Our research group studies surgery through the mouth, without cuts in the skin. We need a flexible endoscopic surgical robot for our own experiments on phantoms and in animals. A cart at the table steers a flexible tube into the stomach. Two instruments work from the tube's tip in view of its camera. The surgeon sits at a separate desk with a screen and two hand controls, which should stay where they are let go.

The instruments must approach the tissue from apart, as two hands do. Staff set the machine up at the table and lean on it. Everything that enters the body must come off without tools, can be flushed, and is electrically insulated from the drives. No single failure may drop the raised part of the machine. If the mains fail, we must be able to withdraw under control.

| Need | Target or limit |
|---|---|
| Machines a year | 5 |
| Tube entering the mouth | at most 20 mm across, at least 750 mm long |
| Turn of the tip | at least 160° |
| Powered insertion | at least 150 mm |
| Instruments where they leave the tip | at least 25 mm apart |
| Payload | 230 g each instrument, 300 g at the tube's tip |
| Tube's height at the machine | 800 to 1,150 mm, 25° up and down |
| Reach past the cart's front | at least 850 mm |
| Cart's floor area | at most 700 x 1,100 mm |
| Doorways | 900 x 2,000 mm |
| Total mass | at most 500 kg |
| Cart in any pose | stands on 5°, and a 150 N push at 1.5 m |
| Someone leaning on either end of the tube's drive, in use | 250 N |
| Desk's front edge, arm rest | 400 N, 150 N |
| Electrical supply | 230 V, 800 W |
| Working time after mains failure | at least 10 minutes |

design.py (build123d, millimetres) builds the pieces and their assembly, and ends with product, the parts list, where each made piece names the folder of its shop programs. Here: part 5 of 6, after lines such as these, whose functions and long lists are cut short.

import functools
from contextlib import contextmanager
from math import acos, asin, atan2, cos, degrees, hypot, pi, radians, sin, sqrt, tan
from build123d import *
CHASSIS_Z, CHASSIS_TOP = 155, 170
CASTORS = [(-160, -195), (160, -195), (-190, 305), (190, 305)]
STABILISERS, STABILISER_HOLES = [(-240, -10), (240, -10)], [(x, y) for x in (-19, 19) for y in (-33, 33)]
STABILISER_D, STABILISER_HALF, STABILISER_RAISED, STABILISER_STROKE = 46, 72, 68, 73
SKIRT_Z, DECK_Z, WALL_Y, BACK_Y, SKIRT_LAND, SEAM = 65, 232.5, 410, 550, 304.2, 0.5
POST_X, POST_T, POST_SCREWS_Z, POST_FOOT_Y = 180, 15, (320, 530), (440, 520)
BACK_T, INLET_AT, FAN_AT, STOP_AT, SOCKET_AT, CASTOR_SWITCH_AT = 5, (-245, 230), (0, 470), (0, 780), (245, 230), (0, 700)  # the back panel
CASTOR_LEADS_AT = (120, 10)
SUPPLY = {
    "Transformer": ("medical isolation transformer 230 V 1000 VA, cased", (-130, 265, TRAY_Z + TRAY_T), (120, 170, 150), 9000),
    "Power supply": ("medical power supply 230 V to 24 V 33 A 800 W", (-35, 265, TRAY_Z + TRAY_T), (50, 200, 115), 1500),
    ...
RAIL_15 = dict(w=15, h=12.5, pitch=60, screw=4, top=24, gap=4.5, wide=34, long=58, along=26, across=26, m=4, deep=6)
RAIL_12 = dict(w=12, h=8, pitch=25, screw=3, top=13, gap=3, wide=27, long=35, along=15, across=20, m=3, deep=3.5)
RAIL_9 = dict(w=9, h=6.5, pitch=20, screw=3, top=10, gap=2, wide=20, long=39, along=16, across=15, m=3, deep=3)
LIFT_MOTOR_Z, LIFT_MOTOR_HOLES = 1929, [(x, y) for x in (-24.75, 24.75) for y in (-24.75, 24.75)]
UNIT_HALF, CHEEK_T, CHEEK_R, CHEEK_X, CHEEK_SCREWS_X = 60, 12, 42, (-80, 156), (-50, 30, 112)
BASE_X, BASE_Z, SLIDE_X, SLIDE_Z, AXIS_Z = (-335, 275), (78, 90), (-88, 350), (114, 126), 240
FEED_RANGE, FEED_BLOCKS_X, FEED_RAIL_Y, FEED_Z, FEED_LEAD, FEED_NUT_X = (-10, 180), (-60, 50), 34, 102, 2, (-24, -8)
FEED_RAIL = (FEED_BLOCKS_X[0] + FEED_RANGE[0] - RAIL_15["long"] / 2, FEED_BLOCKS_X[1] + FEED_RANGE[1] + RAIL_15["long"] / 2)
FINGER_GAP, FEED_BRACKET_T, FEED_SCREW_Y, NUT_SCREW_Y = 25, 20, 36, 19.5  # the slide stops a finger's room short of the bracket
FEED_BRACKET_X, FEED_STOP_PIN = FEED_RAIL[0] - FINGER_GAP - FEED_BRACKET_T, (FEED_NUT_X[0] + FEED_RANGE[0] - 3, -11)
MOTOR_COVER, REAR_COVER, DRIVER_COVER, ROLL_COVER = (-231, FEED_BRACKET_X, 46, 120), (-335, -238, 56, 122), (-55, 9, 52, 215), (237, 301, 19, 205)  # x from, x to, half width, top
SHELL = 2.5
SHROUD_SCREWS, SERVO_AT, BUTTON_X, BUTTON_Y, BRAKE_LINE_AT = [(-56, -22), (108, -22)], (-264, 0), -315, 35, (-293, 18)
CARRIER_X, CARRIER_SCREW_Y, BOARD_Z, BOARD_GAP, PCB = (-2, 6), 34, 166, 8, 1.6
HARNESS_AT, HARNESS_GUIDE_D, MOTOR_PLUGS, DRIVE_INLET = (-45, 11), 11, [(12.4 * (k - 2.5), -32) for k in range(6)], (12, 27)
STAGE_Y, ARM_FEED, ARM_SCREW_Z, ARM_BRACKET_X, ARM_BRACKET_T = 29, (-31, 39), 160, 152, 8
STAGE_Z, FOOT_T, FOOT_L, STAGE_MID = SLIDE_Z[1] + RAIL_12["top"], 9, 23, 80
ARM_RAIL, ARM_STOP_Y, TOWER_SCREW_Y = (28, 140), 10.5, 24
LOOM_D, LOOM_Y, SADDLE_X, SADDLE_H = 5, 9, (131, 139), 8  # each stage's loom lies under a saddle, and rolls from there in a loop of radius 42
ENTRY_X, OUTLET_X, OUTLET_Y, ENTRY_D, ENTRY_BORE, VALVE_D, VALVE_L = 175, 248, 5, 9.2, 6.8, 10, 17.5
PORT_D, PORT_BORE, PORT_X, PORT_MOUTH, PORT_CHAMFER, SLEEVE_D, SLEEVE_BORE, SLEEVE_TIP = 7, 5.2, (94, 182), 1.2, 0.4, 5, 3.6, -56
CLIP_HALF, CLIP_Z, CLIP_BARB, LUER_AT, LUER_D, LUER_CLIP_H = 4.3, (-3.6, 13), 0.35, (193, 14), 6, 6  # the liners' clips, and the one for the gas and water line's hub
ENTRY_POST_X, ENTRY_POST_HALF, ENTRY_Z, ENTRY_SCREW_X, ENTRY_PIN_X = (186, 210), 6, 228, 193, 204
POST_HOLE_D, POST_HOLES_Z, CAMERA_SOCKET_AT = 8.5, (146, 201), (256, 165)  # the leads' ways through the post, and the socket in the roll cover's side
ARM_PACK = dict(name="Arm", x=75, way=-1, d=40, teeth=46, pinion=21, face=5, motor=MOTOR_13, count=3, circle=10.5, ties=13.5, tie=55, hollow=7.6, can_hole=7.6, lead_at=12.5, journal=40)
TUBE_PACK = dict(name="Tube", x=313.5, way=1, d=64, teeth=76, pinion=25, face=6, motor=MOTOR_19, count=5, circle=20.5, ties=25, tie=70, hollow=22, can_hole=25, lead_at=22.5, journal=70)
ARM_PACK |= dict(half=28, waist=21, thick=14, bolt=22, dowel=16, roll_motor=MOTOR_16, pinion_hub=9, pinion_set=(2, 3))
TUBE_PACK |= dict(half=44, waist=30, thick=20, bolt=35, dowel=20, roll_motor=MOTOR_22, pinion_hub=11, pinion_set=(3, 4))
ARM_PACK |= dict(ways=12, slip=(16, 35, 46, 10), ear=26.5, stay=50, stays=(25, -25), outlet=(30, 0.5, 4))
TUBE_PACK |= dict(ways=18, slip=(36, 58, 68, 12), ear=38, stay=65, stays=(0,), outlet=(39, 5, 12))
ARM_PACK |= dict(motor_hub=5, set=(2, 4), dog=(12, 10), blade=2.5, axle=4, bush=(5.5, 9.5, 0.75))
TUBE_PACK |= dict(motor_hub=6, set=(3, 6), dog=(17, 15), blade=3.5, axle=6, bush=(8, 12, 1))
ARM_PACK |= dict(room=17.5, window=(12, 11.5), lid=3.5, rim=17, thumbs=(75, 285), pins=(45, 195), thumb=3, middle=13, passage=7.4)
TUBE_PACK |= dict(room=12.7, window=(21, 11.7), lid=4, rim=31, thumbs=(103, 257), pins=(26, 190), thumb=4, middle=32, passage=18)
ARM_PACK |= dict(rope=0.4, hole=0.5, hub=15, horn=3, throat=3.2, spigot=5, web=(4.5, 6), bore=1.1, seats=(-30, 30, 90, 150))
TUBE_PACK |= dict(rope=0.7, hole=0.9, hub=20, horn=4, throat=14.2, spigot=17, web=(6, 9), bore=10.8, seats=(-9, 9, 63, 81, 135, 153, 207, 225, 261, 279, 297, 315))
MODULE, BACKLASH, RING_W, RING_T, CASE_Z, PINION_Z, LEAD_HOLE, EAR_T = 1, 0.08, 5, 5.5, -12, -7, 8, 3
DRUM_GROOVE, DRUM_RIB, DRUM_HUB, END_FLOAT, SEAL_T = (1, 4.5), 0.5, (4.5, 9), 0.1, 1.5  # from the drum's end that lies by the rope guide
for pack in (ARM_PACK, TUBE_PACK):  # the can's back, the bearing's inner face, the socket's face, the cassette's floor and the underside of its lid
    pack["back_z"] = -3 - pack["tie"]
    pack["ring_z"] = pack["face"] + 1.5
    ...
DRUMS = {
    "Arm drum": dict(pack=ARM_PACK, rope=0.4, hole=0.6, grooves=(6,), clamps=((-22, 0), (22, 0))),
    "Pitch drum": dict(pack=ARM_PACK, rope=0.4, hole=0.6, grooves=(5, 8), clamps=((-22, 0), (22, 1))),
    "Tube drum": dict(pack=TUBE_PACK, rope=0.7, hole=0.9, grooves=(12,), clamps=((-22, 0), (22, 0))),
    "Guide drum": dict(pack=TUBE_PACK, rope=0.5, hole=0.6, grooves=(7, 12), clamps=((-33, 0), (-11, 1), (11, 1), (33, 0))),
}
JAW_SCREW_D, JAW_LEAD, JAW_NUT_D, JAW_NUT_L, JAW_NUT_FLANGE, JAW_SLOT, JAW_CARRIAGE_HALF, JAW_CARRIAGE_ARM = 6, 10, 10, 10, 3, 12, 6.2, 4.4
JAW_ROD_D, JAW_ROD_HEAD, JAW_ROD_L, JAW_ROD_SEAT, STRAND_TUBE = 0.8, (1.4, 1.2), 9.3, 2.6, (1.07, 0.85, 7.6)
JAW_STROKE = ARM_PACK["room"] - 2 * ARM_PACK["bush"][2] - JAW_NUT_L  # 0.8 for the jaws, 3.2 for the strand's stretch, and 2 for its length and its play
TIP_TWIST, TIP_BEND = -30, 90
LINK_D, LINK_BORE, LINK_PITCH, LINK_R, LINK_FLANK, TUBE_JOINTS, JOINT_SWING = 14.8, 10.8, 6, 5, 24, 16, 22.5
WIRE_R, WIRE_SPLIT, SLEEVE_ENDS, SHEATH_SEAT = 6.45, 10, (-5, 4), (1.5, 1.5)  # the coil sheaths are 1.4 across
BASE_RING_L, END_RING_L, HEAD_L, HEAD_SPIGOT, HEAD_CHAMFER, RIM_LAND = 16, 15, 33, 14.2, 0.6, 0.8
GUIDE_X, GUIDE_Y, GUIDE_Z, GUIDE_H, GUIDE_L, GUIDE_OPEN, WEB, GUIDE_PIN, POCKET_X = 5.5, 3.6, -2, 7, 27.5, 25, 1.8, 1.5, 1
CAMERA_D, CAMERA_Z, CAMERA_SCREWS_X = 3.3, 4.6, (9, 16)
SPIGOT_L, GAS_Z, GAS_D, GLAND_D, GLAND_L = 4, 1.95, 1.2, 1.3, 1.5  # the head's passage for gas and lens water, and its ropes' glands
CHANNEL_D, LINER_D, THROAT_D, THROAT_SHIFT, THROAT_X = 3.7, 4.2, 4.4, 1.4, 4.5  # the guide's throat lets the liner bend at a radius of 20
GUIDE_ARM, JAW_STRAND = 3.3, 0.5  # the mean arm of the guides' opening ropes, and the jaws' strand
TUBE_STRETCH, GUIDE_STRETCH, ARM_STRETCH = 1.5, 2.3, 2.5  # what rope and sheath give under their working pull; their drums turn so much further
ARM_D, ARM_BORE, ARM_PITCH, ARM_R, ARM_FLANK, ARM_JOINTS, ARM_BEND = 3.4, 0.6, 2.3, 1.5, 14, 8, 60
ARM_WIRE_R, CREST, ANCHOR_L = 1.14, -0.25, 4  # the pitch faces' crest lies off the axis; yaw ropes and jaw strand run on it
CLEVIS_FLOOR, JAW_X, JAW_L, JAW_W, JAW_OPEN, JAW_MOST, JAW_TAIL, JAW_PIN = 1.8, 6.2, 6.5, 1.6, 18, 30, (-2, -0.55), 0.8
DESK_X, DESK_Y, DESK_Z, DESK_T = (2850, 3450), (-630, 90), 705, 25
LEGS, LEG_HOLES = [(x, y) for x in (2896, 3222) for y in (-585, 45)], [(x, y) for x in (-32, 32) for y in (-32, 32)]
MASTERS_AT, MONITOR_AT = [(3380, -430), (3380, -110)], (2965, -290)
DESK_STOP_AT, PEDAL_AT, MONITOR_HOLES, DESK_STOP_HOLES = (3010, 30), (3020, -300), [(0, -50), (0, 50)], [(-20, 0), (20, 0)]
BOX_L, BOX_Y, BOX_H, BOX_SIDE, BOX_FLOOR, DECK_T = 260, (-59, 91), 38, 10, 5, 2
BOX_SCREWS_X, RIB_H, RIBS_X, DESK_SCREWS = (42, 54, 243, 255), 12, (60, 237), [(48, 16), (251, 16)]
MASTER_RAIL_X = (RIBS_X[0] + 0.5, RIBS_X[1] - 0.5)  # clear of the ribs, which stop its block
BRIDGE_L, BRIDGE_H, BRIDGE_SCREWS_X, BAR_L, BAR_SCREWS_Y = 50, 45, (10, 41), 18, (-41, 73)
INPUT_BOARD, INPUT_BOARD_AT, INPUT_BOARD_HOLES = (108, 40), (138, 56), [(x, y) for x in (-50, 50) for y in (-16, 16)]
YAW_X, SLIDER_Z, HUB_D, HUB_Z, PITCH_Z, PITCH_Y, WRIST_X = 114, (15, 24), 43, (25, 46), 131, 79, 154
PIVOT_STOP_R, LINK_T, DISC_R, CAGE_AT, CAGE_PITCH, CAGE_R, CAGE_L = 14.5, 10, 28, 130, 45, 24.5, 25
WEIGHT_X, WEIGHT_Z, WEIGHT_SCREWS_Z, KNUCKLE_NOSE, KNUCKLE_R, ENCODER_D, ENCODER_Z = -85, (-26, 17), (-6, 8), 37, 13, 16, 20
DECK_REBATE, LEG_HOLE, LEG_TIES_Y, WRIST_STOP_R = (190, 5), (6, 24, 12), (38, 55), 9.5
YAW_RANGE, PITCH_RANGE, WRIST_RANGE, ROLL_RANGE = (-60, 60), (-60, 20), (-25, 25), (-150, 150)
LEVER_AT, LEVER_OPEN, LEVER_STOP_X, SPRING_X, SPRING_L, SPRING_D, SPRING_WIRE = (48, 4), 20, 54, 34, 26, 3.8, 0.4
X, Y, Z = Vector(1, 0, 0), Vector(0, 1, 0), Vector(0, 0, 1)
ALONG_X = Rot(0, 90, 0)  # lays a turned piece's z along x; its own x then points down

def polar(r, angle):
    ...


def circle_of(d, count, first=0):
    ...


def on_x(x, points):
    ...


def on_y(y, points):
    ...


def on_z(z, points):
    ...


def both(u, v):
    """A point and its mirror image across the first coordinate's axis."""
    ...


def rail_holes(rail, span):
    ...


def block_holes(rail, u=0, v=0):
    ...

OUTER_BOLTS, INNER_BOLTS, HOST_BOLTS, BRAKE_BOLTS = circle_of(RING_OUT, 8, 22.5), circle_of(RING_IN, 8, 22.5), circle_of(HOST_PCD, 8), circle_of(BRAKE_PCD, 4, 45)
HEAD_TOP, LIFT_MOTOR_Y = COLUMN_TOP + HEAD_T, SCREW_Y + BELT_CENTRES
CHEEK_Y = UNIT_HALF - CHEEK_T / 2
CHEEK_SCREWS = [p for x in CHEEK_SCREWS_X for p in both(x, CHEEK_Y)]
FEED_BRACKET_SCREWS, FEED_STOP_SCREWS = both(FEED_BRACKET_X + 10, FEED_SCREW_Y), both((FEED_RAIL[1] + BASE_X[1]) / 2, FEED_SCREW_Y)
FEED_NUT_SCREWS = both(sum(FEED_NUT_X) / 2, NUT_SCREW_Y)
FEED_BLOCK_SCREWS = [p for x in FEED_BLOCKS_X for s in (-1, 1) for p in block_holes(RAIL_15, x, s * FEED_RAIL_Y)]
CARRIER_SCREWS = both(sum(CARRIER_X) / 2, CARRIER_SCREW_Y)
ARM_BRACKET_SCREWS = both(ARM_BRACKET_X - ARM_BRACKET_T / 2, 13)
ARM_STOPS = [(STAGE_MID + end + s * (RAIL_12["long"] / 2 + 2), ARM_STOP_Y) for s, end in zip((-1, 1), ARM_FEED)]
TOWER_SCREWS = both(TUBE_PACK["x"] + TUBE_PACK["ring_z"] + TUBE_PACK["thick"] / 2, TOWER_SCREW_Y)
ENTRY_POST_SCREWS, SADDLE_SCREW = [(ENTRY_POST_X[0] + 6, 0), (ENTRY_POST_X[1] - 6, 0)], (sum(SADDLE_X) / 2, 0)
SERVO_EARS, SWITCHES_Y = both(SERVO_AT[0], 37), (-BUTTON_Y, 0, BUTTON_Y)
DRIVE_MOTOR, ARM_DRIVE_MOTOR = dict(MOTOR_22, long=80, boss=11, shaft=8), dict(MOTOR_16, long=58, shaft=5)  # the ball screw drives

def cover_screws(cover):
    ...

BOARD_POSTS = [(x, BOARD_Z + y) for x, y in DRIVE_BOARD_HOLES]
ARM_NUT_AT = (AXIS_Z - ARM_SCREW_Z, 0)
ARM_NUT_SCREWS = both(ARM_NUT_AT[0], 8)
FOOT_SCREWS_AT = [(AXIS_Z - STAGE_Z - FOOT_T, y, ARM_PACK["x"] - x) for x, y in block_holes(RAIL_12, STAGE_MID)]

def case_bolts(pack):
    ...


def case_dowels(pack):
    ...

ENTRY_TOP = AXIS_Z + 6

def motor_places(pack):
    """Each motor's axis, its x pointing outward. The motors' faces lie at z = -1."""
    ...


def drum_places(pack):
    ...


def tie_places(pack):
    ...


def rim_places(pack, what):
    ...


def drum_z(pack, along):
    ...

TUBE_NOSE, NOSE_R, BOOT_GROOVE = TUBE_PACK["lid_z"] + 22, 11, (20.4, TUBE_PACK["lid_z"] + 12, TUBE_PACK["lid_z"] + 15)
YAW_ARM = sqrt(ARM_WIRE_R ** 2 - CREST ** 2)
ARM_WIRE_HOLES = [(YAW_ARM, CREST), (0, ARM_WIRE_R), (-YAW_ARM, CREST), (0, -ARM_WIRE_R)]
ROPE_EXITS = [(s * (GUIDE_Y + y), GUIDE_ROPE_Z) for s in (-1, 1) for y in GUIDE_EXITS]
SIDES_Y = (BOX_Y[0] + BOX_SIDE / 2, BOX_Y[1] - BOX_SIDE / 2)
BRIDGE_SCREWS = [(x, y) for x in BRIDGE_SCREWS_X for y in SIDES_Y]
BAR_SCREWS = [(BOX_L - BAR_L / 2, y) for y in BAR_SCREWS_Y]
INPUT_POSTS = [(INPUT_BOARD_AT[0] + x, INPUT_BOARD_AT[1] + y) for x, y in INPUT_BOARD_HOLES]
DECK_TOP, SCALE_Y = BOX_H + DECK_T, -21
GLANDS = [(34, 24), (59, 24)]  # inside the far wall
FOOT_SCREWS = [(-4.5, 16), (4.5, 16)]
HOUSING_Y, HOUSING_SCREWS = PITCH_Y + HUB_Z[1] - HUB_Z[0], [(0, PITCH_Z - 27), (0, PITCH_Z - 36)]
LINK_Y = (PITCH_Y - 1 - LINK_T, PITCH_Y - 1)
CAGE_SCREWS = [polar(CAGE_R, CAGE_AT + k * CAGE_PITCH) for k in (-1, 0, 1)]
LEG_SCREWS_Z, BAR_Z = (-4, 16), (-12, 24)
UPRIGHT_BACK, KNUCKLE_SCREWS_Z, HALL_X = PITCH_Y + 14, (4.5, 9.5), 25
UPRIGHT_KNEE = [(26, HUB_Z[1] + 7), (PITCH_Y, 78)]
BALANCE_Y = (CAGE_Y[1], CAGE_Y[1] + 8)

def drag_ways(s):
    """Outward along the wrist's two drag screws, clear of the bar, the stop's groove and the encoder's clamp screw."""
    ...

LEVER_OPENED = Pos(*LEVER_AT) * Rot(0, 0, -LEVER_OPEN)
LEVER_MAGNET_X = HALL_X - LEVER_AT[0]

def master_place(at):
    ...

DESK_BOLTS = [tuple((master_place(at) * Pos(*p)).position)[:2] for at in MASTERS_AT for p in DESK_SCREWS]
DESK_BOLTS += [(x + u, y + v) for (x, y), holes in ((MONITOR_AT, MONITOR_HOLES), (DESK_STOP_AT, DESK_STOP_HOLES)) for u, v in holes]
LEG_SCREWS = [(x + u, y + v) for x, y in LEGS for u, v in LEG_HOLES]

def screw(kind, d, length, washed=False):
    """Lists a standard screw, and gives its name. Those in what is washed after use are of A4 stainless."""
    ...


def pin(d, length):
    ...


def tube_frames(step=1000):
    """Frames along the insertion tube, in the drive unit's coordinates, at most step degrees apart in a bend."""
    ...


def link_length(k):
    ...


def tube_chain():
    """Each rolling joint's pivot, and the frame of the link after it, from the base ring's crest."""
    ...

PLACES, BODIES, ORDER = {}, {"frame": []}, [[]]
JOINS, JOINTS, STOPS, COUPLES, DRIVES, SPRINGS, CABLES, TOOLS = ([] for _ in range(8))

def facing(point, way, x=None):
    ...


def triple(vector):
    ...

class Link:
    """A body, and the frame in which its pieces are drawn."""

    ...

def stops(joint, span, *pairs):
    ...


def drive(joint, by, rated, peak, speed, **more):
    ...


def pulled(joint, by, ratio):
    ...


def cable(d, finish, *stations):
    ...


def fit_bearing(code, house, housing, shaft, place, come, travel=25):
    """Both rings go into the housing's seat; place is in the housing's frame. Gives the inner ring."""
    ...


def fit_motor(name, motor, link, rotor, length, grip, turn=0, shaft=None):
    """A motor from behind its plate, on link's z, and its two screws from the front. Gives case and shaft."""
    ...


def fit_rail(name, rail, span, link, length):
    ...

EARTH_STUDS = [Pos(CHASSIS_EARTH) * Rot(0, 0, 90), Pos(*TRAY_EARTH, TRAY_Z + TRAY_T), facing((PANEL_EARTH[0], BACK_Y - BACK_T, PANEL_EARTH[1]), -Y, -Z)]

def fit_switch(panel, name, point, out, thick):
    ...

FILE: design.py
def build_feed(unit, slide):
    low, top = BASE_Z
    screw_link = unit.at(Pos(FEED_BRACKET_X, 0, FEED_Z) * ALONG_X, "feed screw")
    with unit.aside("base plate", [Z * 3, -Y * 130]):
        plate = unit.put("Base plate")
        unit.put("Base grommet", Z, 20, Pos(*BRAKE_LINE_AT, top), snap=plate)
        rear_stop = unit.pins(6, 20, [(*FEED_STOP_PIN, low + 2)], Z, plate)[0]
        unit.put("Tilt shroud", -Z)
        unit.screws("tapping", 3.5, 16, on_z(top - 6, SHROUD_SCREWS), -Z)
        unit.put("Cheek", -Z, place=Pos(0, -CHEEK_Y))
        unit.screws("cap", 5, 16, on_z(top - 6, CHEEK_SCREWS[::2]), -Z)
        cap = unit.at(facing((0, -UNIT_HALF, 0), -Y, X))
        cap.put("Pivot cap", Z, 10)
        cap.screws("flush", 6, 16, on_z(5, HOST_BOLTS[::2]), -Z)
    unit.screws("cap", 5, 16, on_z(top - 6, CHEEK_SCREWS[1::2]), -Z)
    blocks = []
    for s in (-1, 1):
        track = unit.at(Pos(0, s * FEED_RAIL_Y, top))
        fit_rail("Feed", RAIL_15, FEED_RAIL, track, 16)
        blocks += [Link(slide.body, track.frame).put("Feed block", X, BASE_X[1] + 35 - x, Pos(x)) for x in FEED_BLOCKS_X]
    with unit.aside("feed drive", Z, 40):
        unit.put("Feed bracket")
        motor = fit_motor("Feed motor", DRIVE_MOTOR, Link(unit.body, screw_link.frame), screw_link, 20, FEED_BRACKET_T - 4, shaft="Feed screw")
        nut_block = slide.put("Feed nut block", X, 220)
        nut = slide.put("Feed nut", X, 220, Pos(FEED_NUT_X[1], 0, FEED_Z) * ALONG_X)
        slide.screws("cap", 3, 10, [(FEED_NUT_X[1] + 4, y, FEED_Z) for y in (-11.5, 11.5)], -X)
    unit.screws("cap", 4, 40, on_z(120, FEED_BRACKET_SCREWS), -Z)
    stop = unit.put("Feed stop")
    unit.screws("flush", 4, 25, on_z(top + 16, FEED_STOP_SCREWS), -Z)
    unit.put("Feed drive", place=Pos(*SERVO_AT, top))
    unit.screws("button", 3, 8, on_z(top + 2, SERVO_EARS), -Z, Z * 30, -Y * 400)
    with unit.aside("servo cover", Z, 45):
        unit.put("Servo cover")
        for name, y in zip(("Release button", "Jog switch", "Release button"), SWITCHES_Y):  # the swivels come free only while both guarded buttons are held
            fit_switch(unit, name, (BUTTON_X, y, REAR_COVER[3]), Z, SHELL)
    unit.put("Motor cover")
    unit.screws("tapping", 3.5, 22, on_z(low, cover_screws(MOTOR_COVER) + cover_screws(REAR_COVER)), Z)
    slide.joint("overtube feed", "slide", unit, (0, FEED_RAIL_Y, top + 12), X, FEED_RANGE)
    stops("overtube feed", FEED_RANGE, (nut_block, rear_stop), (blocks[1], stop))
    screw_link.joint("feed screw", "hinge", unit, (0, 0, 0), Z)
    COUPLES.append({"follows": "feed screw", "drive": "overtube feed", "ratio": -360 / FEED_LEAD, "between": [motor[1], nut], "unit": True})
    drive("overtube feed", motor, 150, 190, 30, brake=True)


def pack_link(lane, pack, body=None):
    return lane.at(facing((pack["x"], 0, AXIS_Z), X * pack["way"], -Z), body)


def fit_pack(name, pack, house, upright_copy, drums, way_in):
    """A motor pack is built round its bearing and seated in the upright; the gear case then shuts it in.
    drums: each drum's name, and how far it stands turned from where the tip is straight and shut. way_in: how pack and case come, after so long a move along the axis."""
    kind, motor, ring_z, top = pack["name"], pack["motor"], pack["ring_z"], pack["socket_z"]
    roll, rotors, motors = house.at(Location(), "overtube" if kind == "Tube" else f"{name.split()[0]} pack"), [], []
    with roll.aside(f"{name} pack", way_in(25), 30):
        gear = roll.put(f"{kind} gear plate")
        for place, (drum_name, turn) in zip(motor_places(pack), drums):
            rotors.append(rotor := roll.at(place * Rot(0, 0, turn), f"{drum_name} drum"))
            motors.append(fit_motor(f"Motor {motor['d']}", motor, roll.at(place * Pos(0, 0, -1)), rotor.at(Pos(0, 0, -1)), 6 if kind == "Arm" else 8, pack["face"] - 1))
            rotor.put(f"{kind} motor hub", Z, 8)
            rotor.set_screw(*pack["set"], (motor["shaft"] / 2 - 0.5, 0, ring_z + pack["motor_hub"] / 2), -X)
            rotor.put("Dog spring", Z, 10, Pos(0, 0, ring_z + pack["motor_hub"]))
            rotor.put(f"{kind} drive dog", Z, 8)
        with roll.aside(f"{name} socket", Z, 22):
            socket = roll.put(f"{kind} socket")
            roll.pins(3, 10, on_z(top - 7, rim_places(pack, "pins")), Z, socket)
            fit_bearing(f"{pack['journal']}05", house, upright_copy, roll, Pos(0, 0, ring_z), -Z, 10)
        roll.puts(f"Tie post M3x{pack['tie']}", [Pos(*p, -1 - pack["tie"]) for p in tie_places(pack)], -Z)
        roll.screws("flush", 3, 30 if kind == "Arm" else 35, on_z(top, tie_places(pack)), -Z)
        roll.put(f"{kind} can", -Z, 80)
    roll.joint(f"{name} roll", "hinge", house, (0, 0, ring_z + RING_W / 2), Z * pack["way"], (-180, 180))
    pinion_link, roll_motor = house.at(Pos(pack["centres"]), f"{name.split()[0]} pinion"), pack["roll_motor"]
    with house.aside(f"{name} gear case", way_in(pack["tie"] + 15), pack["tie"] + 15):
        case = house.put("Arm motor plate" if kind == "Arm" else "Roll motor plate")
        house.pins(3, 10, on_z(ring_z - 5, case_dowels(pack)), Z, case)
        face, grip = Pos(0, 0, CASE_Z), PINION_Z - CASE_Z
        pair = fit_motor(f"Motor {roll_motor['d']}", roll_motor, pinion_link.at(face, house.body), pinion_link.at(face), 8 if kind == "Arm" else 10, grip)
        pinion_copy = pinion_link.put(f"{kind} pinion", Z, 16)
        pinion_link.step([pinion_link.copy(screw("set", *pack["pinion_set"]), facing((roll_motor["shaft"] / 2 - 0.5 + pack["pinion_set"][1], 0, PINION_Z / 2), X))], X, 20)
    house.screws("cap", pack["thumb"], 20 if kind == "Arm" else 30, on_z(ring_z + pack["thick"], case_bolts(pack)), -Z)
    pinion_link.joint(f"{name} pinion", "hinge", house, (0, 0, 0), Z * pack["way"])
    COUPLES.append({"follows": f"{name} pinion", "drive": f"{name} roll", "ratio": -pack["teeth"] / pack["pinion"], "between": [pinion_copy, gear]})
    return roll, rotors, motors, pair


def fit_slip_ring(pack, house, roll, turn):
    """Its rotor's screws also hold the can."""
    kind, still = pack["name"], house.at(Rot(0, 0, turn))
    still.put(f"Standoff M3x{pack['stay']}", -Z, 10, facing((-pack["ear"], 0, CASE_Z), -Z))
    roll.step([roll.copy(f"{kind} slip ring rotor"), still.copy(f"{kind} slip ring stator")], -Z, 12)
    roll.screws("cap", 3, 16, on_z(pack["back_z"] - pack["slip"][3] + 3.2, tie_places(pack)), Z, -Z * 4, -X * 150)
    still.screws("button", 3, 8, [(-pack["ear"], 0, CASE_Z - pack["stay"] - EAR_T)], Z)


def drive_drum(name, rotor, roll, motor, span, rated, peak, speed, **more):
    rotor.joint(name, "hinge", roll, (0, 0, 0), Z, span, **more)
    drive(name, motor, rated, peak, speed)


def fit_drum(name, rotor):
    pack, copy = DRUMS[name]["pack"], rotor.put(name)
    for a, k in DRUMS[name]["clamps"]:
        out, tip = Vector(polar(1, a)), DRUMS[name]["grooves"][k] / 2 + 0.8 * DRUMS[name]["rope"]
        rotor.put("Rope screw", out, pack["hub"] / 2, facing(out * tip + Z * drum_z(pack, sum(DRUM_HUB) / 2), out))
    return copy


def fit_jaw_screw(rotor, carriage):
    pair = rotor.step([rotor.copy("Jaw screw"), carriage.copy("Jaw nut")], Z, 0)
    carriage.put("Jaw carriage", Z, 20, Pos(0, 0, JAW_NUT_FLANGE), press=pair[1])
    head = Pos(-ARM_PACK["circle"], 0, JAW_NUT_FLANGE + JAW_ROD_SEAT)
    carriage.put("Jaw rod", Z, 15, head)
    carriage.put("Rope screw", Z, 5, head * Pos(0, 0, JAW_ROD_HEAD[1]))
    return pair


def build_cassette(name, pack, roll, rotors, pieces, carriage=None):
    """Holds the drums, and no electric part. Off the pack, drums and jaw screw run free, and the tip goes limp.
    Gives body and lid, the last axle with what rides on it, and that axle's two bushes."""
    kind, bush, top = pack["name"], f"Bush {pack['axle']}", pack["lid_z"] + pack["lid"]
    body = roll.put(f"{kind} cassette")
    inner = roll.puts(bush, [Pos(*p, pack["floor_z"]) for p in drum_places(pack)], Z, 24, press=body)
    if pack["way"] < 0:
        horn = roll.put("Arm rope guide", Z, 24, glue=body)
        roll.put("Strand tube", Z, 24, Pos(0, 0, pack["guide_end"]), glue=horn)
    for rotor, piece in zip(rotors, pieces):
        with rotor.aside(f"{rotor.body} with screws", Z, 30):
            axle = [fit_drum(piece, rotor)] if piece in DRUMS else fit_jaw_screw(rotor, carriage)
        rotor.put(f"{kind} input disc", -Z, 10, glue=axle[0])
    with roll.aside(f"{name} cap", Z, 20):
        cap = roll.put(f"{kind} cap")
        outer = roll.puts(bush, [facing((*p, pack["lid_z"]), -Z) for p in drum_places(pack)], -Z, 8, press=cap)
        if pack["way"] > 0:
            horn = roll.put("Tube rope guide", -Z, 15, glue=cap)
            ORDER[-1].append({"put": [seal := roll.copy("Rear seal")], "in_place": "poured"})
            JOINS.append([seal, horn, "glue"])
    roll.screws("flush", 3, 12, on_z(top, tie_places(pack)), -Z, washed=True)
    return body, cap, axle, (outer[-1], inner[-1])


def latch_cassette(pack, roll):
    roll.thumb_screws(pack["thumb"], 40, on_z(pack["lid_z"] + pack["lid"], rim_places(pack, "thumbs")), -Z)


def drum_ratio(name, arm, stretch, stroke):
    """Degrees of a joint for a degree of its drum. The stretch that builds up the working force is spread over the whole stroke"""
    return (max(DRUMS[name]["grooves"]) + DRUMS[name]["rope"]) / 2 / (arm + stretch / radians(stroke))


TUBE_RATIO = drum_ratio("Tube drum", TUBE_JOINTS / 4 * WIRE_R * cos(radians(WIRE_SPLIT)), TUBE_STRETCH, JOINT_SWING)
YAW_RATIO = drum_ratio("Arm drum", ARM_JOINTS / 2 * YAW_ARM, ARM_STRETCH, JOINT_SWING)
PITCH_RATIO = drum_ratio("Pitch drum", ARM_JOINTS / 2 * (ARM_WIRE_R - CREST), ARM_STRETCH, JOINT_SWING)
GUIDE_RATIO, JAW_RATIO = drum_ratio("Guide drum", GUIDE_ARM, GUIDE_STRETCH, GUIDE_OPEN), JAW_MOST / JAW_STROKE
SIDES = {"left": 1, "right": -1}
ARMS_STRAIGHT = {f"{side} yaw": round(s * 2 * ARM_BEND / ARM_JOINTS / YAW_RATIO, 2) for side, s in SIDES.items()}  # before the guides shut
GUIDES_RANGE, JAWS_RANGE = [round(-GUIDE_OPEN / GUIDE_RATIO, 2), 0], [round(a / JAW_RATIO, 2) for a in (-JAW_OPEN, JAW_MOST - JAW_OPEN)]
TIP_SHUT = {**ARMS_STRAIGHT, "guides": GUIDES_RANGE[0], **{f"{side} jaws": JAWS_RANGE[0] for side in SIDES}}  # before the instruments are drawn in
TUBE_DRUMS = ["bend 1 pitch", "bend 1 yaw", "bend 2 pitch", "bend 2 yaw", "guides"]


def swing(drawn, ratio=1):
    """A rolling joint's range from the angle at which it is drawn, or its drum's."""
    return [round((side * JOINT_SWING - drawn) / ratio, 2) for side in (-1, 1)]


def build_slide(slide):
    low, top = SLIDE_Z
    house, drawn = pack_link(slide, TUBE_PACK), [0, 0, 4 * TIP_BEND / TUBE_JOINTS, 0]
    turns = [angle / TUBE_RATIO for angle in drawn] + [-GUIDES_RANGE[0]]
    with slide.aside("slide", Z, 60):
        plate = slide.put("Slide plate")
        slide.put("Harness guide", Z, 55, Pos(HARNESS_AT), glue=plate)
        slide.put("Board carrier")
        slide.screws("flush", 4, 20, on_z(low, CARRIER_SCREWS), Z)
        with slide.aside("tower", Z, 20):
            roll, drums, motors, motor = fit_pack("overtube", TUBE_PACK, house, house.put("Tower"), zip(TUBE_DRUMS, turns), lambda _: -Z)
        slide.screws("flush", 5, 25, on_z(low, TOWER_SCREWS), Z)
        with slide.aside("roll cover", [-X * 100, Z * 150]):
            slide.put("Roll cover")
            wall = Vector(on_y(-ROLL_COVER[2], [CAMERA_SOCKET_AT])[0])
            slide.put("Camera socket", -Y, 15, facing(wall, -Y))
            slide.put("Socket nut", [Y * 12, -Z * 60], place=facing(wall + Y * SHELL, Y))
        slide.screws("tapping", 3.5, 19, on_z(low + 4, cover_screws(ROLL_COVER)), Z)
        fit_slip_ring(TUBE_PACK, house, roll, 0)
        with slide.aside("entry post", Z, 20):
            post = slide.put("Entry post")
            slide.pins(3, 10, [(ENTRY_PIN_X, 0, ENTRY_Z - 7)], Z, post)
        slide.screws("flush", 4, 20, on_z(low, ENTRY_POST_SCREWS), Z)
        slide.put("Loom saddle")
        slide.screws("cap", 3, 16, [(*SADDLE_SCREW, top + SADDLE_H)], -Z)
    for name, rotor, pair, angle in zip(TUBE_DRUMS, drums, motors, drawn):
        drive_drum(name, rotor, roll, pair, swing(angle, TUBE_RATIO), 1.15, 1.28, 120)
    drive_drum("guides", drums[4], roll, motors[4], GUIDES_RANGE, 1.15, 1.28, 60, after=ARMS_STRAIGHT)
    drive("overtube roll", motor, 4, 4.5, 45)  # 1.5 N m x 76 / 25 x 0.9
    slide.screws("cap", 4, 12, on_z(top - 5, FEED_BLOCK_SCREWS), -Z)
    slide.screws("cap", 4, 16, on_z(top - 5, FEED_NUT_SCREWS), -Z)
    return plate, roll, drums


def board_x(k):
    """The back of board k, counted from the carrier."""
    return CARRIER_X[0] - BOARD_GAP - k * (BOARD_GAP + PCB)


def fit_boards(slide):
    for k, name in enumerate(("Drive board", "Arm board", "Arm board")):
        slide.puts(f"Standoff M3x{BOARD_GAP}", [facing(p, -X) for p in on_x(board_x(k) + BOARD_GAP, BOARD_POSTS)], -X, 10)
        slide.put(name, -X, 10, facing((board_x(k), 0, BOARD_Z), -X, Y))
    slide.screws("button", 3, 6, on_x(board_x(k) - PCB, BOARD_POSTS), X)
    slide.put("Driver cover", Z, 100)
    slide.screws("button", 3, 8, on_z(DRIVER_COVER[3], CARRIER_SCREWS), -Z)

def build_stage(side, slide, plate):
    s, top = SIDES[side], SLIDE_Z[1]
    lane = slide.at(Pos(0, s * STAGE_Y))
    stage = lane.at(Location(), f"{side} stage")
    house = pack_link(stage, ARM_PACK)
    screw_link = lane.at(facing((ARM_BRACKET_X, 0, ARM_SCREW_Z), -X, -Z), f"{side} stage screw")
    fit_rail("Stage", RAIL_12, ARM_RAIL, lane.at(Pos(0, 0, top)), 10)
    runner = stage.put("Stage block", [X * 80, Z * 150], place=Pos(STAGE_MID, 0, top))
    pins = lane.pins(4, 20, [(x, s * y, top - 10) for x, y in ARM_STOPS], Z, plate)
    far = ARM_PACK["ring_z"] + ARM_PACK["thick"]
    with lane.aside(f"{side} feed drive", Z, 150):  # the nut lines the bracket up before its screws are drawn tight
        lane.put("Arm feed bracket")
        feed_motor = fit_motor("Stage motor", ARM_DRIVE_MOTOR, Link(lane.body, screw_link.frame), screw_link, 12, ARM_BRACKET_T, shaft="Stage screw")
        upright_copy = house.put("Arm upright", Z, 90)
        nut = house.put("Stage nut", Z, 60, Pos(*ARM_NUT_AT, far))
        house.screws("cap", 2, 8, on_z(far + 3, ARM_NUT_SCREWS), -Z)
    house.screws("cap", 3, 12, FOOT_SCREWS_AT, X)
    lane.screws("cap", 3, 55, on_z(ARM_SCREW_Z + 11, ARM_BRACKET_SCREWS), -Z)
    drawn = -s * 2 * ARM_BEND / ARM_JOINTS
    turns = [(f"{side} yaw", drawn / YAW_RATIO), (f"{side} pitch", 0), (f"{side} jaws", 0)]
    roll, arm_drums, motors, roll_motor = fit_pack(f"{side} arm", ARM_PACK, house, upright_copy, turns, lambda along: [-Z * along, -X * 150])
    fit_slip_ring(ARM_PACK, house, roll, s * ARM_PACK["stays"][0])
    drive_drum(f"{side} yaw", arm_drums[0], roll, motors[0], swing(drawn, YAW_RATIO), 0.35, 0.42, 150)
    drive_drum(f"{side} pitch", arm_drums[1], roll, motors[1], swing(0, PITCH_RATIO), 0.35, 0.42, 150)
    carriage = roll.at(motor_places(ARM_PACK)[2] * Pos(0, 0, ARM_PACK["floor_z"] + ARM_PACK["bush"][2] + JAWS_RANGE[1]), f"{side} jaw carriage")
    carriage.joint(f"{side} jaws", "slide", roll, (0, 0, JAW_NUT_L / 2), -Z, JAWS_RANGE)  # it pulls the strand to shut the jaws, and pushes it to open them
    arm_drums[2].joint(f"{side} jaw screw", "hinge", roll, (0, 0, 0), -Z)
    drive(f"{side} jaws", motors[2], 100, 120, 4)  # 0.35 N m x 2 pi x 0.45 / 10 mm
    stage.joint(f"{side} arm feed", "slide", lane, (STAGE_MID, 0, top + 6), X, ARM_FEED, after=TIP_SHUT)
    stops(f"{side} arm feed", ARM_FEED, *[(runner, p) for p in pins])
    screw_link.joint(f"{side} stage screw", "hinge", lane, (0, 0, 0), -Z)
    COUPLES.append({"follows": f"{side} stage screw", "drive": f"{side} arm feed", "ratio": -360 / FEED_LEAD, "between": [feed_motor[1], nut], "unit": True})
    drive(f"{side} arm feed", feed_motor, 40, 50, 50)
    drive(f"{side} arm roll", roll_motor, 0.95, 1.35, 180)  # 0.5 N m x 46 / 21 x 0.9
    return stage, roll, arm_drums, carriage


def fit_channels(slide, stages):
    """Entry, ports and cassettes go on by hand before each use."""
    mouths = [Pos(ENTRY_X, s * STAGE_Y, AXIS_Z) for s in SIDES.values()]
    with slide.aside("channel entry", [-X * 22, Z * 60]):
        entry = slide.put("Channel entry")
        ferrules = slide.puts("Liner ferrule", [mouth * ALONG_X for mouth in mouths], -X, 25)
        for mouth, ferrule in zip(mouths, ferrules):
            slide.put("Liner clip", Z, 15, mouth, snap=ferrule)
        valves = slide.puts("Channel valve", [mouth * ALONG_X for mouth in mouths], -X, 20, press=entry)
    slide.thumb_screws(4, 30, [(ENTRY_SCREW_X, 0, ENTRY_TOP)], -Z)
    slide.put("Luer hub", [-X * 10, Z * 40], place=Pos(*LUER_AT, AXIS_Z), snap=entry)
    for (side, s), valve in zip(SIDES.items(), valves):
        _, roll, drums, carriage = stages[side]
        slide.put("Channel port", -X, 140, Pos(PORT_X[0], s * STAGE_Y, AXIS_Z) * ALONG_X, press=valve)
        with roll.aside(f"{side} cassette", Z, 85):
            body, _, (lead_screw, nut), bushes = build_cassette(side, ARM_PACK, roll, drums, ("Arm drum", "Pitch drum", "Jaw screw"), carriage)
            roll.put("Instrument sleeve", -Z, 15, glue=body)
        latch_cassette(ARM_PACK, roll)
        stops(f"{side} jaws", JAWS_RANGE, *[(nut, bush) for bush in bushes])
        COUPLES.append({"follows": f"{side} jaw screw", "drive": f"{side} jaws", "ratio": -360 / JAW_LEAD, "between": [lead_screw, nut], "unit": True})


def build_overtube(slide, roll, drums):
    """The links are beads on their wires: they roll on each other's crests, and the wires' tension keeps them together."""
    tube = Link(roll.body, slide.frame)
    with roll.aside("overtube", Z, 15):
        _, cap, _, _ = build_cassette("overtube", TUBE_PACK, roll, drums, ["Tube drum"] * 4 + ["Guide drum"])
        roll.put("Boot", Z, 15, Pos(0, 0, BOOT_GROOVE[1]), snap=cap)
        hose_copy = tube.put("Insertion tube", X, 60, glue=cap)
        base = tube.at(tube_frames()[-1] * Rot(TIP_TWIST, 0, 0) * Pos(BASE_RING_L))
        base.put("Base ring", X, 12, glue=hose_copy)
        links = [base]
        for k, (pivot, frame, angle) in enumerate(tube_chain()):
            last = k == TUBE_JOINTS - 1
            link = base.at(frame, "head" if last else f"overtube link {k + 1}")
            end = link.put("End ring" if last else "Tube link" if link_length(k) == LINK_PITCH else "Middle ring", X, 6, Rot(90 * (k % 2 and not last), 0, 0))
            base.at(pivot, link.body).joint(f"overtube joint {k + 1}", "hinge", links[-1], (0, 0, 0), Z if k % 2 else Y, swing(angle), slack=True)
            pulled(f"overtube joint {k + 1}", TUBE_DRUMS[2 * (k >= TUBE_JOINTS / 2) + k % 2], TUBE_RATIO)
            links.append(link)
        head, guides = links[-1].at(Pos(END_RING_L)), {}
        with head.aside("head", X, 10):
            head_copy = head.put("Head")
            head.put("Camera", X, 30, Pos(HEAD_L, 0, CAMERA_Z) * ALONG_X)
            for x in CAMERA_SCREWS_X:
                head.set_screw(1.6, 2, (x, 0, CAMERA_Z + CAMERA_D / 2), -Z, washed=True)
            head.put("Lens nozzle", X, 5, Pos(HEAD_L, 0, GAS_Z) * ALONG_X, glue=head_copy)
            head.puts("Rope gland", [Pos(p) * ALONG_X for p in on_x(GLAND_L - SPIGOT_L, ROPE_EXITS)], -X, 5)  # its seat squeezes it a fifth, on to the rope's jacket
            head.puts("Sheath ferrule", [Pos(p) * ALONG_X for p in on_x(-SPIGOT_L, ROPE_EXITS)], -X, 4, glue=head_copy)
            for side, s in SIDES.items():
                guides[side] = head.at(Pos(GUIDE_X, s * GUIDE_Y, GUIDE_Z) * Rot(0, 0, s * GUIDE_OPEN), f"{side} guide")
                guide_copy = guides[side].put(f"{side.capitalize()} guide", X, 32)
                head.puts(pin(GUIDE_PIN, 7), [Pos(GUIDE_X, s * GUIDE_Y, GUIDE_Z + THROAT_D / 2)], Z, 9, glue=head_copy)
                head.puts(pin(GUIDE_PIN, 3), [Pos(GUIDE_X, s * GUIDE_Y, GUIDE_Z - THROAT_D / 2 - 3)], -Z, 5, glue=head_copy)
                guides[side].joint(f"{side} guide", "hinge", head, (0, 0, 0), s * Z, (-GUIDE_OPEN, 0), after=ARMS_STRAIGHT)
                stops(f"{side} guide", (0,), (guide_copy, head_copy))
                pulled(f"{side} guide", "guides", GUIDE_RATIO)
    latch_cassette(TUBE_PACK, roll)
    JOINS.append([head_copy, end, "glue"])
    TOOLS.append({"on": head_copy, "at": head.point((HEAD_L, 0, 0)), "payload_kg": 0.3})
    return tube, links, head, guides


def build_instrument(side, guide_link):
    """The anchor is the cap on the end of the flexible shaft, which feeds and rolls it."""
    s = SIDES[side]
    anchor = guide_link.at(Pos(GUIDE_L + 1), f"{side} anchor")
    anchor.put("Sheath anchor", X, 6)
    anchor.joint(f"{side} tip", "turn-slide", guide_link, (-2, 0, 0), X, {"slide": ARM_FEED, "turn": (-180, 180)}, slack=True, after=TIP_SHUT)
    pulled(f"{side} tip.slide", f"{side} arm feed", 1)
    pulled(f"{side} tip.turn", f"{side} arm roll", 1)
    links, crest = [anchor], anchor
    for k in range(ARM_JOINTS):
        pitch, last = k % 2, k == ARM_JOINTS - 1
        angle, arm = 0 if pitch else -s * 2 * ARM_BEND / ARM_JOINTS, Pos(-ARM_R, 0, CREST * pitch)
        pivot = crest.at(arm, f"{side} clevis" if last else f"{side} link {k + 1}")
        link = pivot.at(Rot(0, 0, angle) * arm.inverse())
        end = link.put("Clevis" if last else "Arm link", X, 3, Pos(ARM_PITCH) * Rot(0, 0, 180) if pitch and not last else Location())
        pivot.joint(f"{side} joint {k + 1}", "hinge", links[-1], (0, 0, 0), Y if pitch else Z, swing(angle), slack=True)
        pulled(f"{side} joint {k + 1}", f"{side} pitch" if pitch else f"{side} yaw", PITCH_RATIO if pitch else YAW_RATIO)
        links.append(link)
        crest = link.at(Pos(ARM_PITCH))
    for y, z in ARM_WIRE_HOLES:
        link.put("Rope end", Vector(0, y, 0 if y else z), 2, Pos(CLEVIS_FLOOR, y, z) * ALONG_X)
    jaws = [link.at(Pos(JAW_X) * Rot(180 * k, 0, 0) * Rot(0, 0, JAW_OPEN), f"{side} jaw {k + 1}") for k in (0, 1)]
    with link.aside(f"{side} jaws", X, 6):
        for k, jaw in enumerate(jaws, 1):
            copy = jaw.put("Jaw", Z, 3)
            jaw.joint(f"{side} jaw {k}", "hinge", link, (0, 0, JAW_W / 4), Z, (-JAW_OPEN, JAW_MOST - JAW_OPEN))
            pulled(f"{side} jaw {k}", f"{side} jaws", JAW_RATIO)
    link.puts(pin(JAW_PIN, 3), [Pos(JAW_X, 0, -1.5)], Z, 4, weld=end)  # laser spot
    TOOLS.append({"on": copy, "at": jaw.point((JAW_L - 1, 0, 0)), "payload_kg": 0.23})
    return links, jaws


def fit_pivot(house, housing, shaft, place):
    """Yaw and pitch alike: a screw clamps the bearing's inner ring, and the encoder reads the magnet on its head."""
    axis = Link(shaft.body, house.frame * place)
    axis.screws("button", 6, 20, [(0, 0, 10.5)], -Z)
    axis.put("Pivot magnet", Z, 10, Pos(0, 0, 13.8), glue=BODIES[shaft.body][-1])
    house.at(place).put("Pivot encoder", Z, 6, Pos(0, 0, 17.5), glue=housing)


def build_master(k, box, s):
    """s is 1 for the left hand and -1 for the right: the links stand on the outer side of each."""
    name, z0, out, turn = f"master {k}", HUB_Z[0], Y * s, Rot(0, 0, 90 - 90 * s)
    handed = lambda piece: piece if s > 0 else f"Right {piece.lower()}"
    slider = box.at(Pos(YAW_X), f"{name} slider")
    yaw = slider.at(Location(), f"{name} upright")
    pitch = slider.at(Pos(0, 0, PITCH_Z), f"{name} upper link")
    knuckle = pitch.at(Pos(WRIST_X), f"{name} knuckle")
    grip = knuckle.at(Pos(-KNUCKLE_NOSE - 1) * Rot(0, 0, 180), f"{name} grip")
    tray = box.put("Master tray")
    with box.aside(f"{name} guide", Z, 40):
        box.put("Master rail", place=Pos(0, 0, BOX_FLOOR))
        runner = slider.put("Master block", X, 150, Pos(0, 0, BOX_FLOOR))
    for under in (False, True):
        box.screws("cap", 3, 6, [(x, 0, BOX_FLOOR + 3) for x in rail_holes(RAIL_9, MASTER_RAIL_X) if (abs(x - YAW_X) < RAIL_9["long"] / 2 + 3) == under], -Z)
    ORDER[-1][-1]["aside"] = {runner: triple(Vector(box.way(X)) * 70)}
    box.puts("Cable gland", [facing(p, -X) for p in on_x(BOX_L - BAR_L, GLANDS)], -X, 8)
    box.put("Magnetic scale", place=Pos(sum(RIBS_X) / 2, SCALE_Y, BOX_FLOOR), glue=tray)
    box.puts("Standoff M3x6", [Pos(*p, BOX_FLOOR) for p in INPUT_POSTS], Z, 40)
    box.put("Input board", place=Pos(*INPUT_BOARD_AT, BOX_FLOOR + 6))
    box.screws("button", 3, 5, on_z(BOX_FLOOR + 6 + PCB, INPUT_POSTS), -Z)
    with slider.aside(f"{name} slider", Z, 30):
        saddle = slider.put("Slider")
        slider.put("Read head", -Z, 10, Pos(0, SCALE_Y, SLIDER_Z[0] - 8), glue=saddle)
        yaw_pin = slider.pins(3, 10, [(0, -PIVOT_STOP_R, z0 - 8)], Z, saddle)[0]
    slider.screws("cap", 3, 8, on_z(SLIDER_Z[1] - 3.5, block_holes(RAIL_9)), -Z)
    for y, way in zip(SIDES_Y, (Y, -Y)):
        box.put("Master side", -way, 20, Pos(0, y))
        box.screws("cap", 3, 16, [Vector(x, y, RIB_H / 2) - way * BOX_SIDE / 2 for x in BOX_SCREWS_X], way)
    box.put("Master deck")
    box.put("Front bar")
    box.screws("flush", 4, 45, on_z(0, BAR_SCREWS), Z)
    box.puts("Bridge post", [Pos(0, y) for y in SIDES_Y], Z)
    box.put("Arm rest")
    box.screws("flush", 4, 60, on_z(DECK_TOP + BRIDGE_H + 5, BRIDGE_SCREWS), -Z)
    slider.put("Shim", place=Pos(0, 0, z0 - 1))
    with yaw.aside(f"{name} hub", Z, 30):
        hub = yaw.put("Yaw hub", place=turn)
        fit_bearing("30-6", yaw, hub, slider, Pos(0, 0, z0 + 1.5), Z)
    fit_pivot(yaw, hub, slider, Pos(0, 0, z0))
    stand, pitch_axis = yaw.at(turn), facing((0, PITCH_Y, PITCH_Z), Y)
    stand.put("Upright link")
    stand.screws("cap", 3, 12, on_z(UPRIGHT_KNEE[0][1], FOOT_SCREWS), -Z)
    with stand.aside(f"{name} pitch housing", Y, 25):
        housing = stand.put("Pitch housing")
        fit_bearing("30-6", stand, housing, pitch, pitch_axis * Pos(0, 0, 1.5), Y)
        pitch_pin = stand.pins(3, 10, [(0, PITCH_Y + 7, PITCH_Z - PIVOT_STOP_R)], -Y, housing)[0]
        washer = stand.put("Drag washer", -Y, 10, facing((0, PITCH_Y, PITCH_Z), -Y), glue=housing)  # about 35 N mm: the grip stays where it is let go
    stand.screws("flush", 3, 12, on_y(HOUSING_Y, HOUSING_SCREWS), -Y)
    pitch.put("Shim", -out, 10, facing(out * LINK_Y[1], out))
    upper = pitch.put(handed("Upper link"), -out, 10)
    fit_pivot(stand, housing, pitch, pitch_axis)
    pitch.put("Cage", out, 30, Rot(0, 90 - CAGE_AT, 0) * turn)
    pitch.screws("cap", 3, 16, on_y(s * LINK_Y[0], CAGE_SCREWS), out)
    with pitch.aside(f"{name} balance", out, 10):
        pitch.put(handed("Balance arm"))
        pitch.put("Counterweight", out, 10, Pos(WEIGHT_X) * turn * Pos(-WEIGHT_X))
        pitch.screws("button", 4, 14, [(WEIGHT_X, s * BALANCE_Y[0], z) for z in WEIGHT_SCREWS_Z], out)
    pitch.screws("flush", 3, 14, on_y(s * BALANCE_Y[1], CAGE_SCREWS), -out)
    with pitch.aside(f"{name} wrist", -out, 20):
        leg = pitch.put(handed("Wrist leg"))
        wrist_shaft = pitch.step([pitch.copy("Shaft encoder", Pos(WRIST_X, 0, ENCODER_Z)), knuckle.copy("Encoder shaft", Pos(0, 0, ENCODER_Z))], Z, 32)[1]
        pitch.set_screw(3, 5, (WRIST_X + ENCODER_D / 2, 0, ENCODER_Z + 5), -X)
        for way in drag_ways(s):  # set to 10 N each, from opposite sides, so that the encoder's bearings carry none of it: 12 N mm
            drag = pitch.put("Drag screw", way, 12, facing(Vector(WRIST_X, 0, ENCODER_Z - 3) + way * 2.99, way))
        with knuckle.aside(f"{name} knuckle", -Z, 15):
            body = knuckle.put("Knuckle")
            wrist_pin = knuckle.pins(3, 10, [(0, -s * WRIST_STOP_R, KNUCKLE_R - 7)], Z, body)[0]
            roll_pin = knuckle.pins(2, 8, [(5 - KNUCKLE_NOSE, 0, -10)], -X, body)[0]
            place = facing((-KNUCKLE_NOSE, 0, 0), X, Z)
            roll_encoder = knuckle.step([knuckle.copy("Shaft encoder", place), Link(grip.body, knuckle.frame).copy("Encoder shaft", place)], -X, 25)[0]
            knuckle.set_screw(3, 4, (9 - KNUCKLE_NOSE, 0, ENCODER_D / 2), -Z)
        for z in KNUCKLE_SCREWS_Z:
            knuckle.set_screw(3, 10, (2.5, 0, z), -X)
        with grip.aside(f"{name} grip", X, 22):
            bar = grip.put("Grip")
            grip.put("Insert", Z, 6, Pos(12, 0, 7), press=bar)
            roll_washer = grip.put("Roll washer", -X, 10, facing((0, 0, 0), -X), glue=bar)  # rubs on the encoder's face: about 3.5 N mm
            for way in (Y, -Y):
                grip.put("Hall sensor", way, 5, facing(X * HALL_X + way * 5.4, way, X), glue=bar)
            heel_pin = grip.pins(2, 14, [(LEVER_STOP_X, 0, -7)], Z, bar)[0]
            spring = grip.put("Grip spring", Y, 25, facing((SPRING_X, -SPRING_L / 2, 0), Y))
            levers = [grip.at(Rot(180 * i, 0, 0) * LEVER_OPENED, f"{name} lever {i + 1}") for i in (0, 1)]
            for i, lever in enumerate(levers):
                with lever.aside(f"{name} lever {i + 1}", [Vector(*polar(15, 90 + LEVER_OPEN))]):
                    copy = lever.put("Finger lever")
                    lever.put("Lever magnet", -Y, 4, facing((LEVER_MAGNET_X, 3, 0), Y), glue=copy)
                lever.joint(f"{name} lever {i + 1}", "hinge", grip, (0, 0, 0), Z, (0, LEVER_OPEN))
                stops(f"{name} lever {i + 1}", (0, LEVER_OPEN), (copy, heel_pin), (copy, bar))
            grip.pins(2, 14, on_z(-7, both(*LEVER_AT)), Z, bar)
        grip.set_screw(3, 4, (12, 0, 2.5), -Z)
    pitch.screws("flush", 4, 18, [(WRIST_X, s * LINK_Y[1], z) for z in LEG_SCREWS_Z], -out)
    SPRINGS.append({"copy": spring, "from": [levers[0].body, grip.point((SPRING_X, SPRING_L / 2, 0))], "to": [levers[1].body, grip.point((SPRING_X, -SPRING_L / 2, 0))]})
    travel = (RIBS_X[0] + RAIL_9["long"] / 2 - YAW_X, RIBS_X[1] - RAIL_9["long"] / 2 - YAW_X)
    for joint, kind, link, on, point, axis, span, pair, more in (
            ("slide", "slide", slider, box, (0, 0, BOX_FLOOR + 5), X, travel, (runner, tray), {}),
            ("yaw", "hinge", yaw, slider, (0, 0, z0 + 6), Z, YAW_RANGE, (hub, yaw_pin), {"after": {f"{name} slide": 50}}),
            ("pitch", "hinge", pitch, yaw, out * (PITCH_Y + 6), Y, PITCH_RANGE, (upper, pitch_pin), {"holds_by": [washer, upper]}),
            ("wrist", "hinge", knuckle, pitch, (0, 0, ENCODER_Z), Z, WRIST_RANGE, (leg, wrist_pin), {"holds_by": [drag, wrist_shaft]}),
            ("roll", "hinge", grip, knuckle, (-2, 0, 0), X, ROLL_RANGE, (bar, roll_pin), {"holds_by": [roll_encoder, roll_washer]})):
        link.joint(f"{name} {joint}", kind, on, point, axis, span, **more)
        stops(f"{name} {joint}", span, pair, pair)
    return box, slider, stand, pitch, knuckle, grip, s


def build_console(floor):
    masters = []
    with floor.aside("console", X, 100):
        floor.put("Desk top")
        for k, (x, y) in enumerate(LEGS, 1):
            with floor.aside(f"leg {k}", -Z, 20):
                leg = floor.put("Desk leg", place=Pos(x, y))
                if x == LEGS[0][0]:
                    floor.put("Leg weight", -Z, DESK_Z, Pos(x, y, DESK_Z - DESK_T - 3))
                    floor.screws("flush", 5, 16, [(x, y, DESK_Z - DESK_T)], -Z)
                floor.put("Leg foot", -Z, 45, Pos(x, y), press=leg)
        floor.screws("wood", 4, 20, on_z(DESK_Z - DESK_T - 3, LEG_SCREWS), Z)
        for k, (at, s) in enumerate(zip(MASTERS_AT, SIDES.values()), 1):
            with floor.aside(f"master {k}", Z, 20):
                masters.append(build_master(k, floor.at(master_place(at)), s))
        floor.put("Monitor", place=Pos(*MONITOR_AT, DESK_Z))
        floor.put("Desk stop", place=Pos(*DESK_STOP_AT, DESK_Z))
        floor.screws("button", 5, 35, on_z(DESK_Z - DESK_T, DESK_BOLTS), Z)
    floor.put("Foot switch", place=Pos(PEDAL_AT))
    return masters


# ---------------------------------------------------------------- cables and tendons
LEAD, GREY_LEAD, ROPE = "black rubber", "#8a8d90 plastic", "stainless steel"


def terminal(cart, name, along=0, way=Z, across=0):
    _, (x, y, z), (_, _, high), _ = SUPPLY[name]
    return cart.station((x + across, y + along, z + high), way)


def backward(stations):
    return [[body, point, [-v for v in way]] for body, point, way in stations[::-1]]


def lay_base_cables(cart):
    inlet, inside = Vector(INLET_AT[0], BACK_Y - 32, INLET_AT[1]), BACK_Y - BACK_T
    window = lambda x, z, way=-Y: cart.station((x, WALL_Y, z), way)
    over_tail = lambda s, y, z: [cart.station((s * 235, y, 320), Z), cart.station((s * POST_X, y, z), -s * X), window(s * 110, z)]
    cable(7, LEAD, cart.station(inlet + Z * 8, -Y), *over_tail(-1, 480, 495), terminal(cart, "Transformer", 50, -Z))
    to_chassis = [*over_tail(-1, 468, 470), cart.station((-150, 185, 465), -Y), cart.station((-150, 122, 285), -Z)]
    to_tray = [*over_tail(-1, 460, 450), cart.station((-85, 378, 365), -Z)]
    for k, (stud, way) in enumerate(zip(EARTH_STUDS, (to_chassis, to_tray, [cart.station(inlet + (0, -14, 22), Z)]))):
        cable(3, "#7fae2a plastic", cart.station(inlet + (4 * k - 4, 0, -12), -Y), *way, cart.at(stud).station((17, 0, 2.7), -X))
    for d, start, a, end, b in ((7, "Transformer", -40, "Power supply", -40), (7, "Safety relay", 5, "Lift drive", 45), (4, "Lift drive", 10, "Controller", 40), (4, "Controller", 10, "Video processor", 40)):
        cable(d, LEAD, terminal(cart, start, a), terminal(cart, end, b, -Z))
    for d, start, a, x, b in ((8, "Safety relay", -40, 100, 10), (8, "Safety relay", -20, 110, -5), (5, "Controller", -70, 140, 25), (4, "Video processor", -70, 165, 40)):
        cable(d, LEAD, terminal(cart, start, a), cart.station((x, 150, 475 - b / 2), -Y), terminal(cart, "Terminal box", b, -Z))
    cable(8, LEAD, terminal(cart, "Power supply", -85), cart.station((-118, 110, 440), -Y), cart.station((-118, -70, 390), -Y), terminal(cart, "Battery", 0, -Z, -70))
    cable(8, LEAD, terminal(cart, "Battery", across=70), cart.station((140, -80, 345), Y), terminal(cart, "Terminal box", -42, -Z, 12))
    cable(4, LEAD, cart.station((STOP_AT[0], BACK_Y - 40, STOP_AT[1]), -Y), cart.station((0, 460, 700), -Z), window(15, 490), terminal(cart, "Safety relay", 45, -Z))
    cable(3, LEAD, cart.station((CASTOR_SWITCH_AT[0], BACK_Y - 36, CASTOR_SWITCH_AT[1]), -Y), cart.station((30, 475, 640), -Z), window(60, 495), cart.station((190, 330, 480), -Y), cart.station((195, 170, 440), -Y - Z), terminal(cart, "Terminal box", 30, -Z, 15))
    cable(2.5, LEAD, cart.station((FAN_AT[0], inside - 25, FAN_AT[1]), -Y), window(70, 480), terminal(cart, "Controller", 75, -Z))
    cable(8, LEAD, cart.station((SOCKET_AT[0], BACK_Y - 22, SOCKET_AT[1]), -Y), *over_tail(1, 480, 460), cart.station((112, 385, 430), -Z), cart.station((112, 350, 395), -Y))
    cable(8, LEAD, terminal(cart, "Lift drive", -45), cart.station((40, 170, 440), -Y - Z), cart.station((28, 115, 400), -Y), cart.station((28, 90, 400), -Y), cart.station((20, 55, 445), Z), cart.station((10, LIFT_MOTOR_Y, LIFT_MOTOR_Z - 140), Z))
    _, (x, y, _), (wide, long, _), _ = SUPPLY["Terminal box"]
    left, right = (Vector(*at, 205) for at in STABILISERS)
    cable(5, LEAD, cart.station(left + X * STABILISER_D / 2, X), cart.station((-105, -108, 190), X), cart.station((100, -108, 190), X), cart.station((x - 18, y - long / 2, 205), Y))
    cable(5, LEAD, cart.station(right + Vector(polar(STABILISER_D / 2, 135)), Y - X), cart.station((x + wide / 2, y - 25, 205), -X))
    (u, v), under = CASTOR_LEADS_AT, CHASSIS_Z - 2.5
    for (x, y), (du, dv) in zip(CASTORS, circle_of(6, 4, 135)):  # the castors' locks
        toward = 1 if y < v else -1
        cable(3, LEAD, cart.station((x, y + toward * 35, under), Y * toward), cart.station((u + (x - u) * 0.6, v - toward * 25, under), Vector(u - x, toward * 25)),
              cart.station((u + du, v + dv, CHASSIS_Z - 1), Z), cart.station((u + du, v + dv, CHASSIS_TOP + 10), Z), cart.station((140, 30 + 3 * du + dv, 215), X))
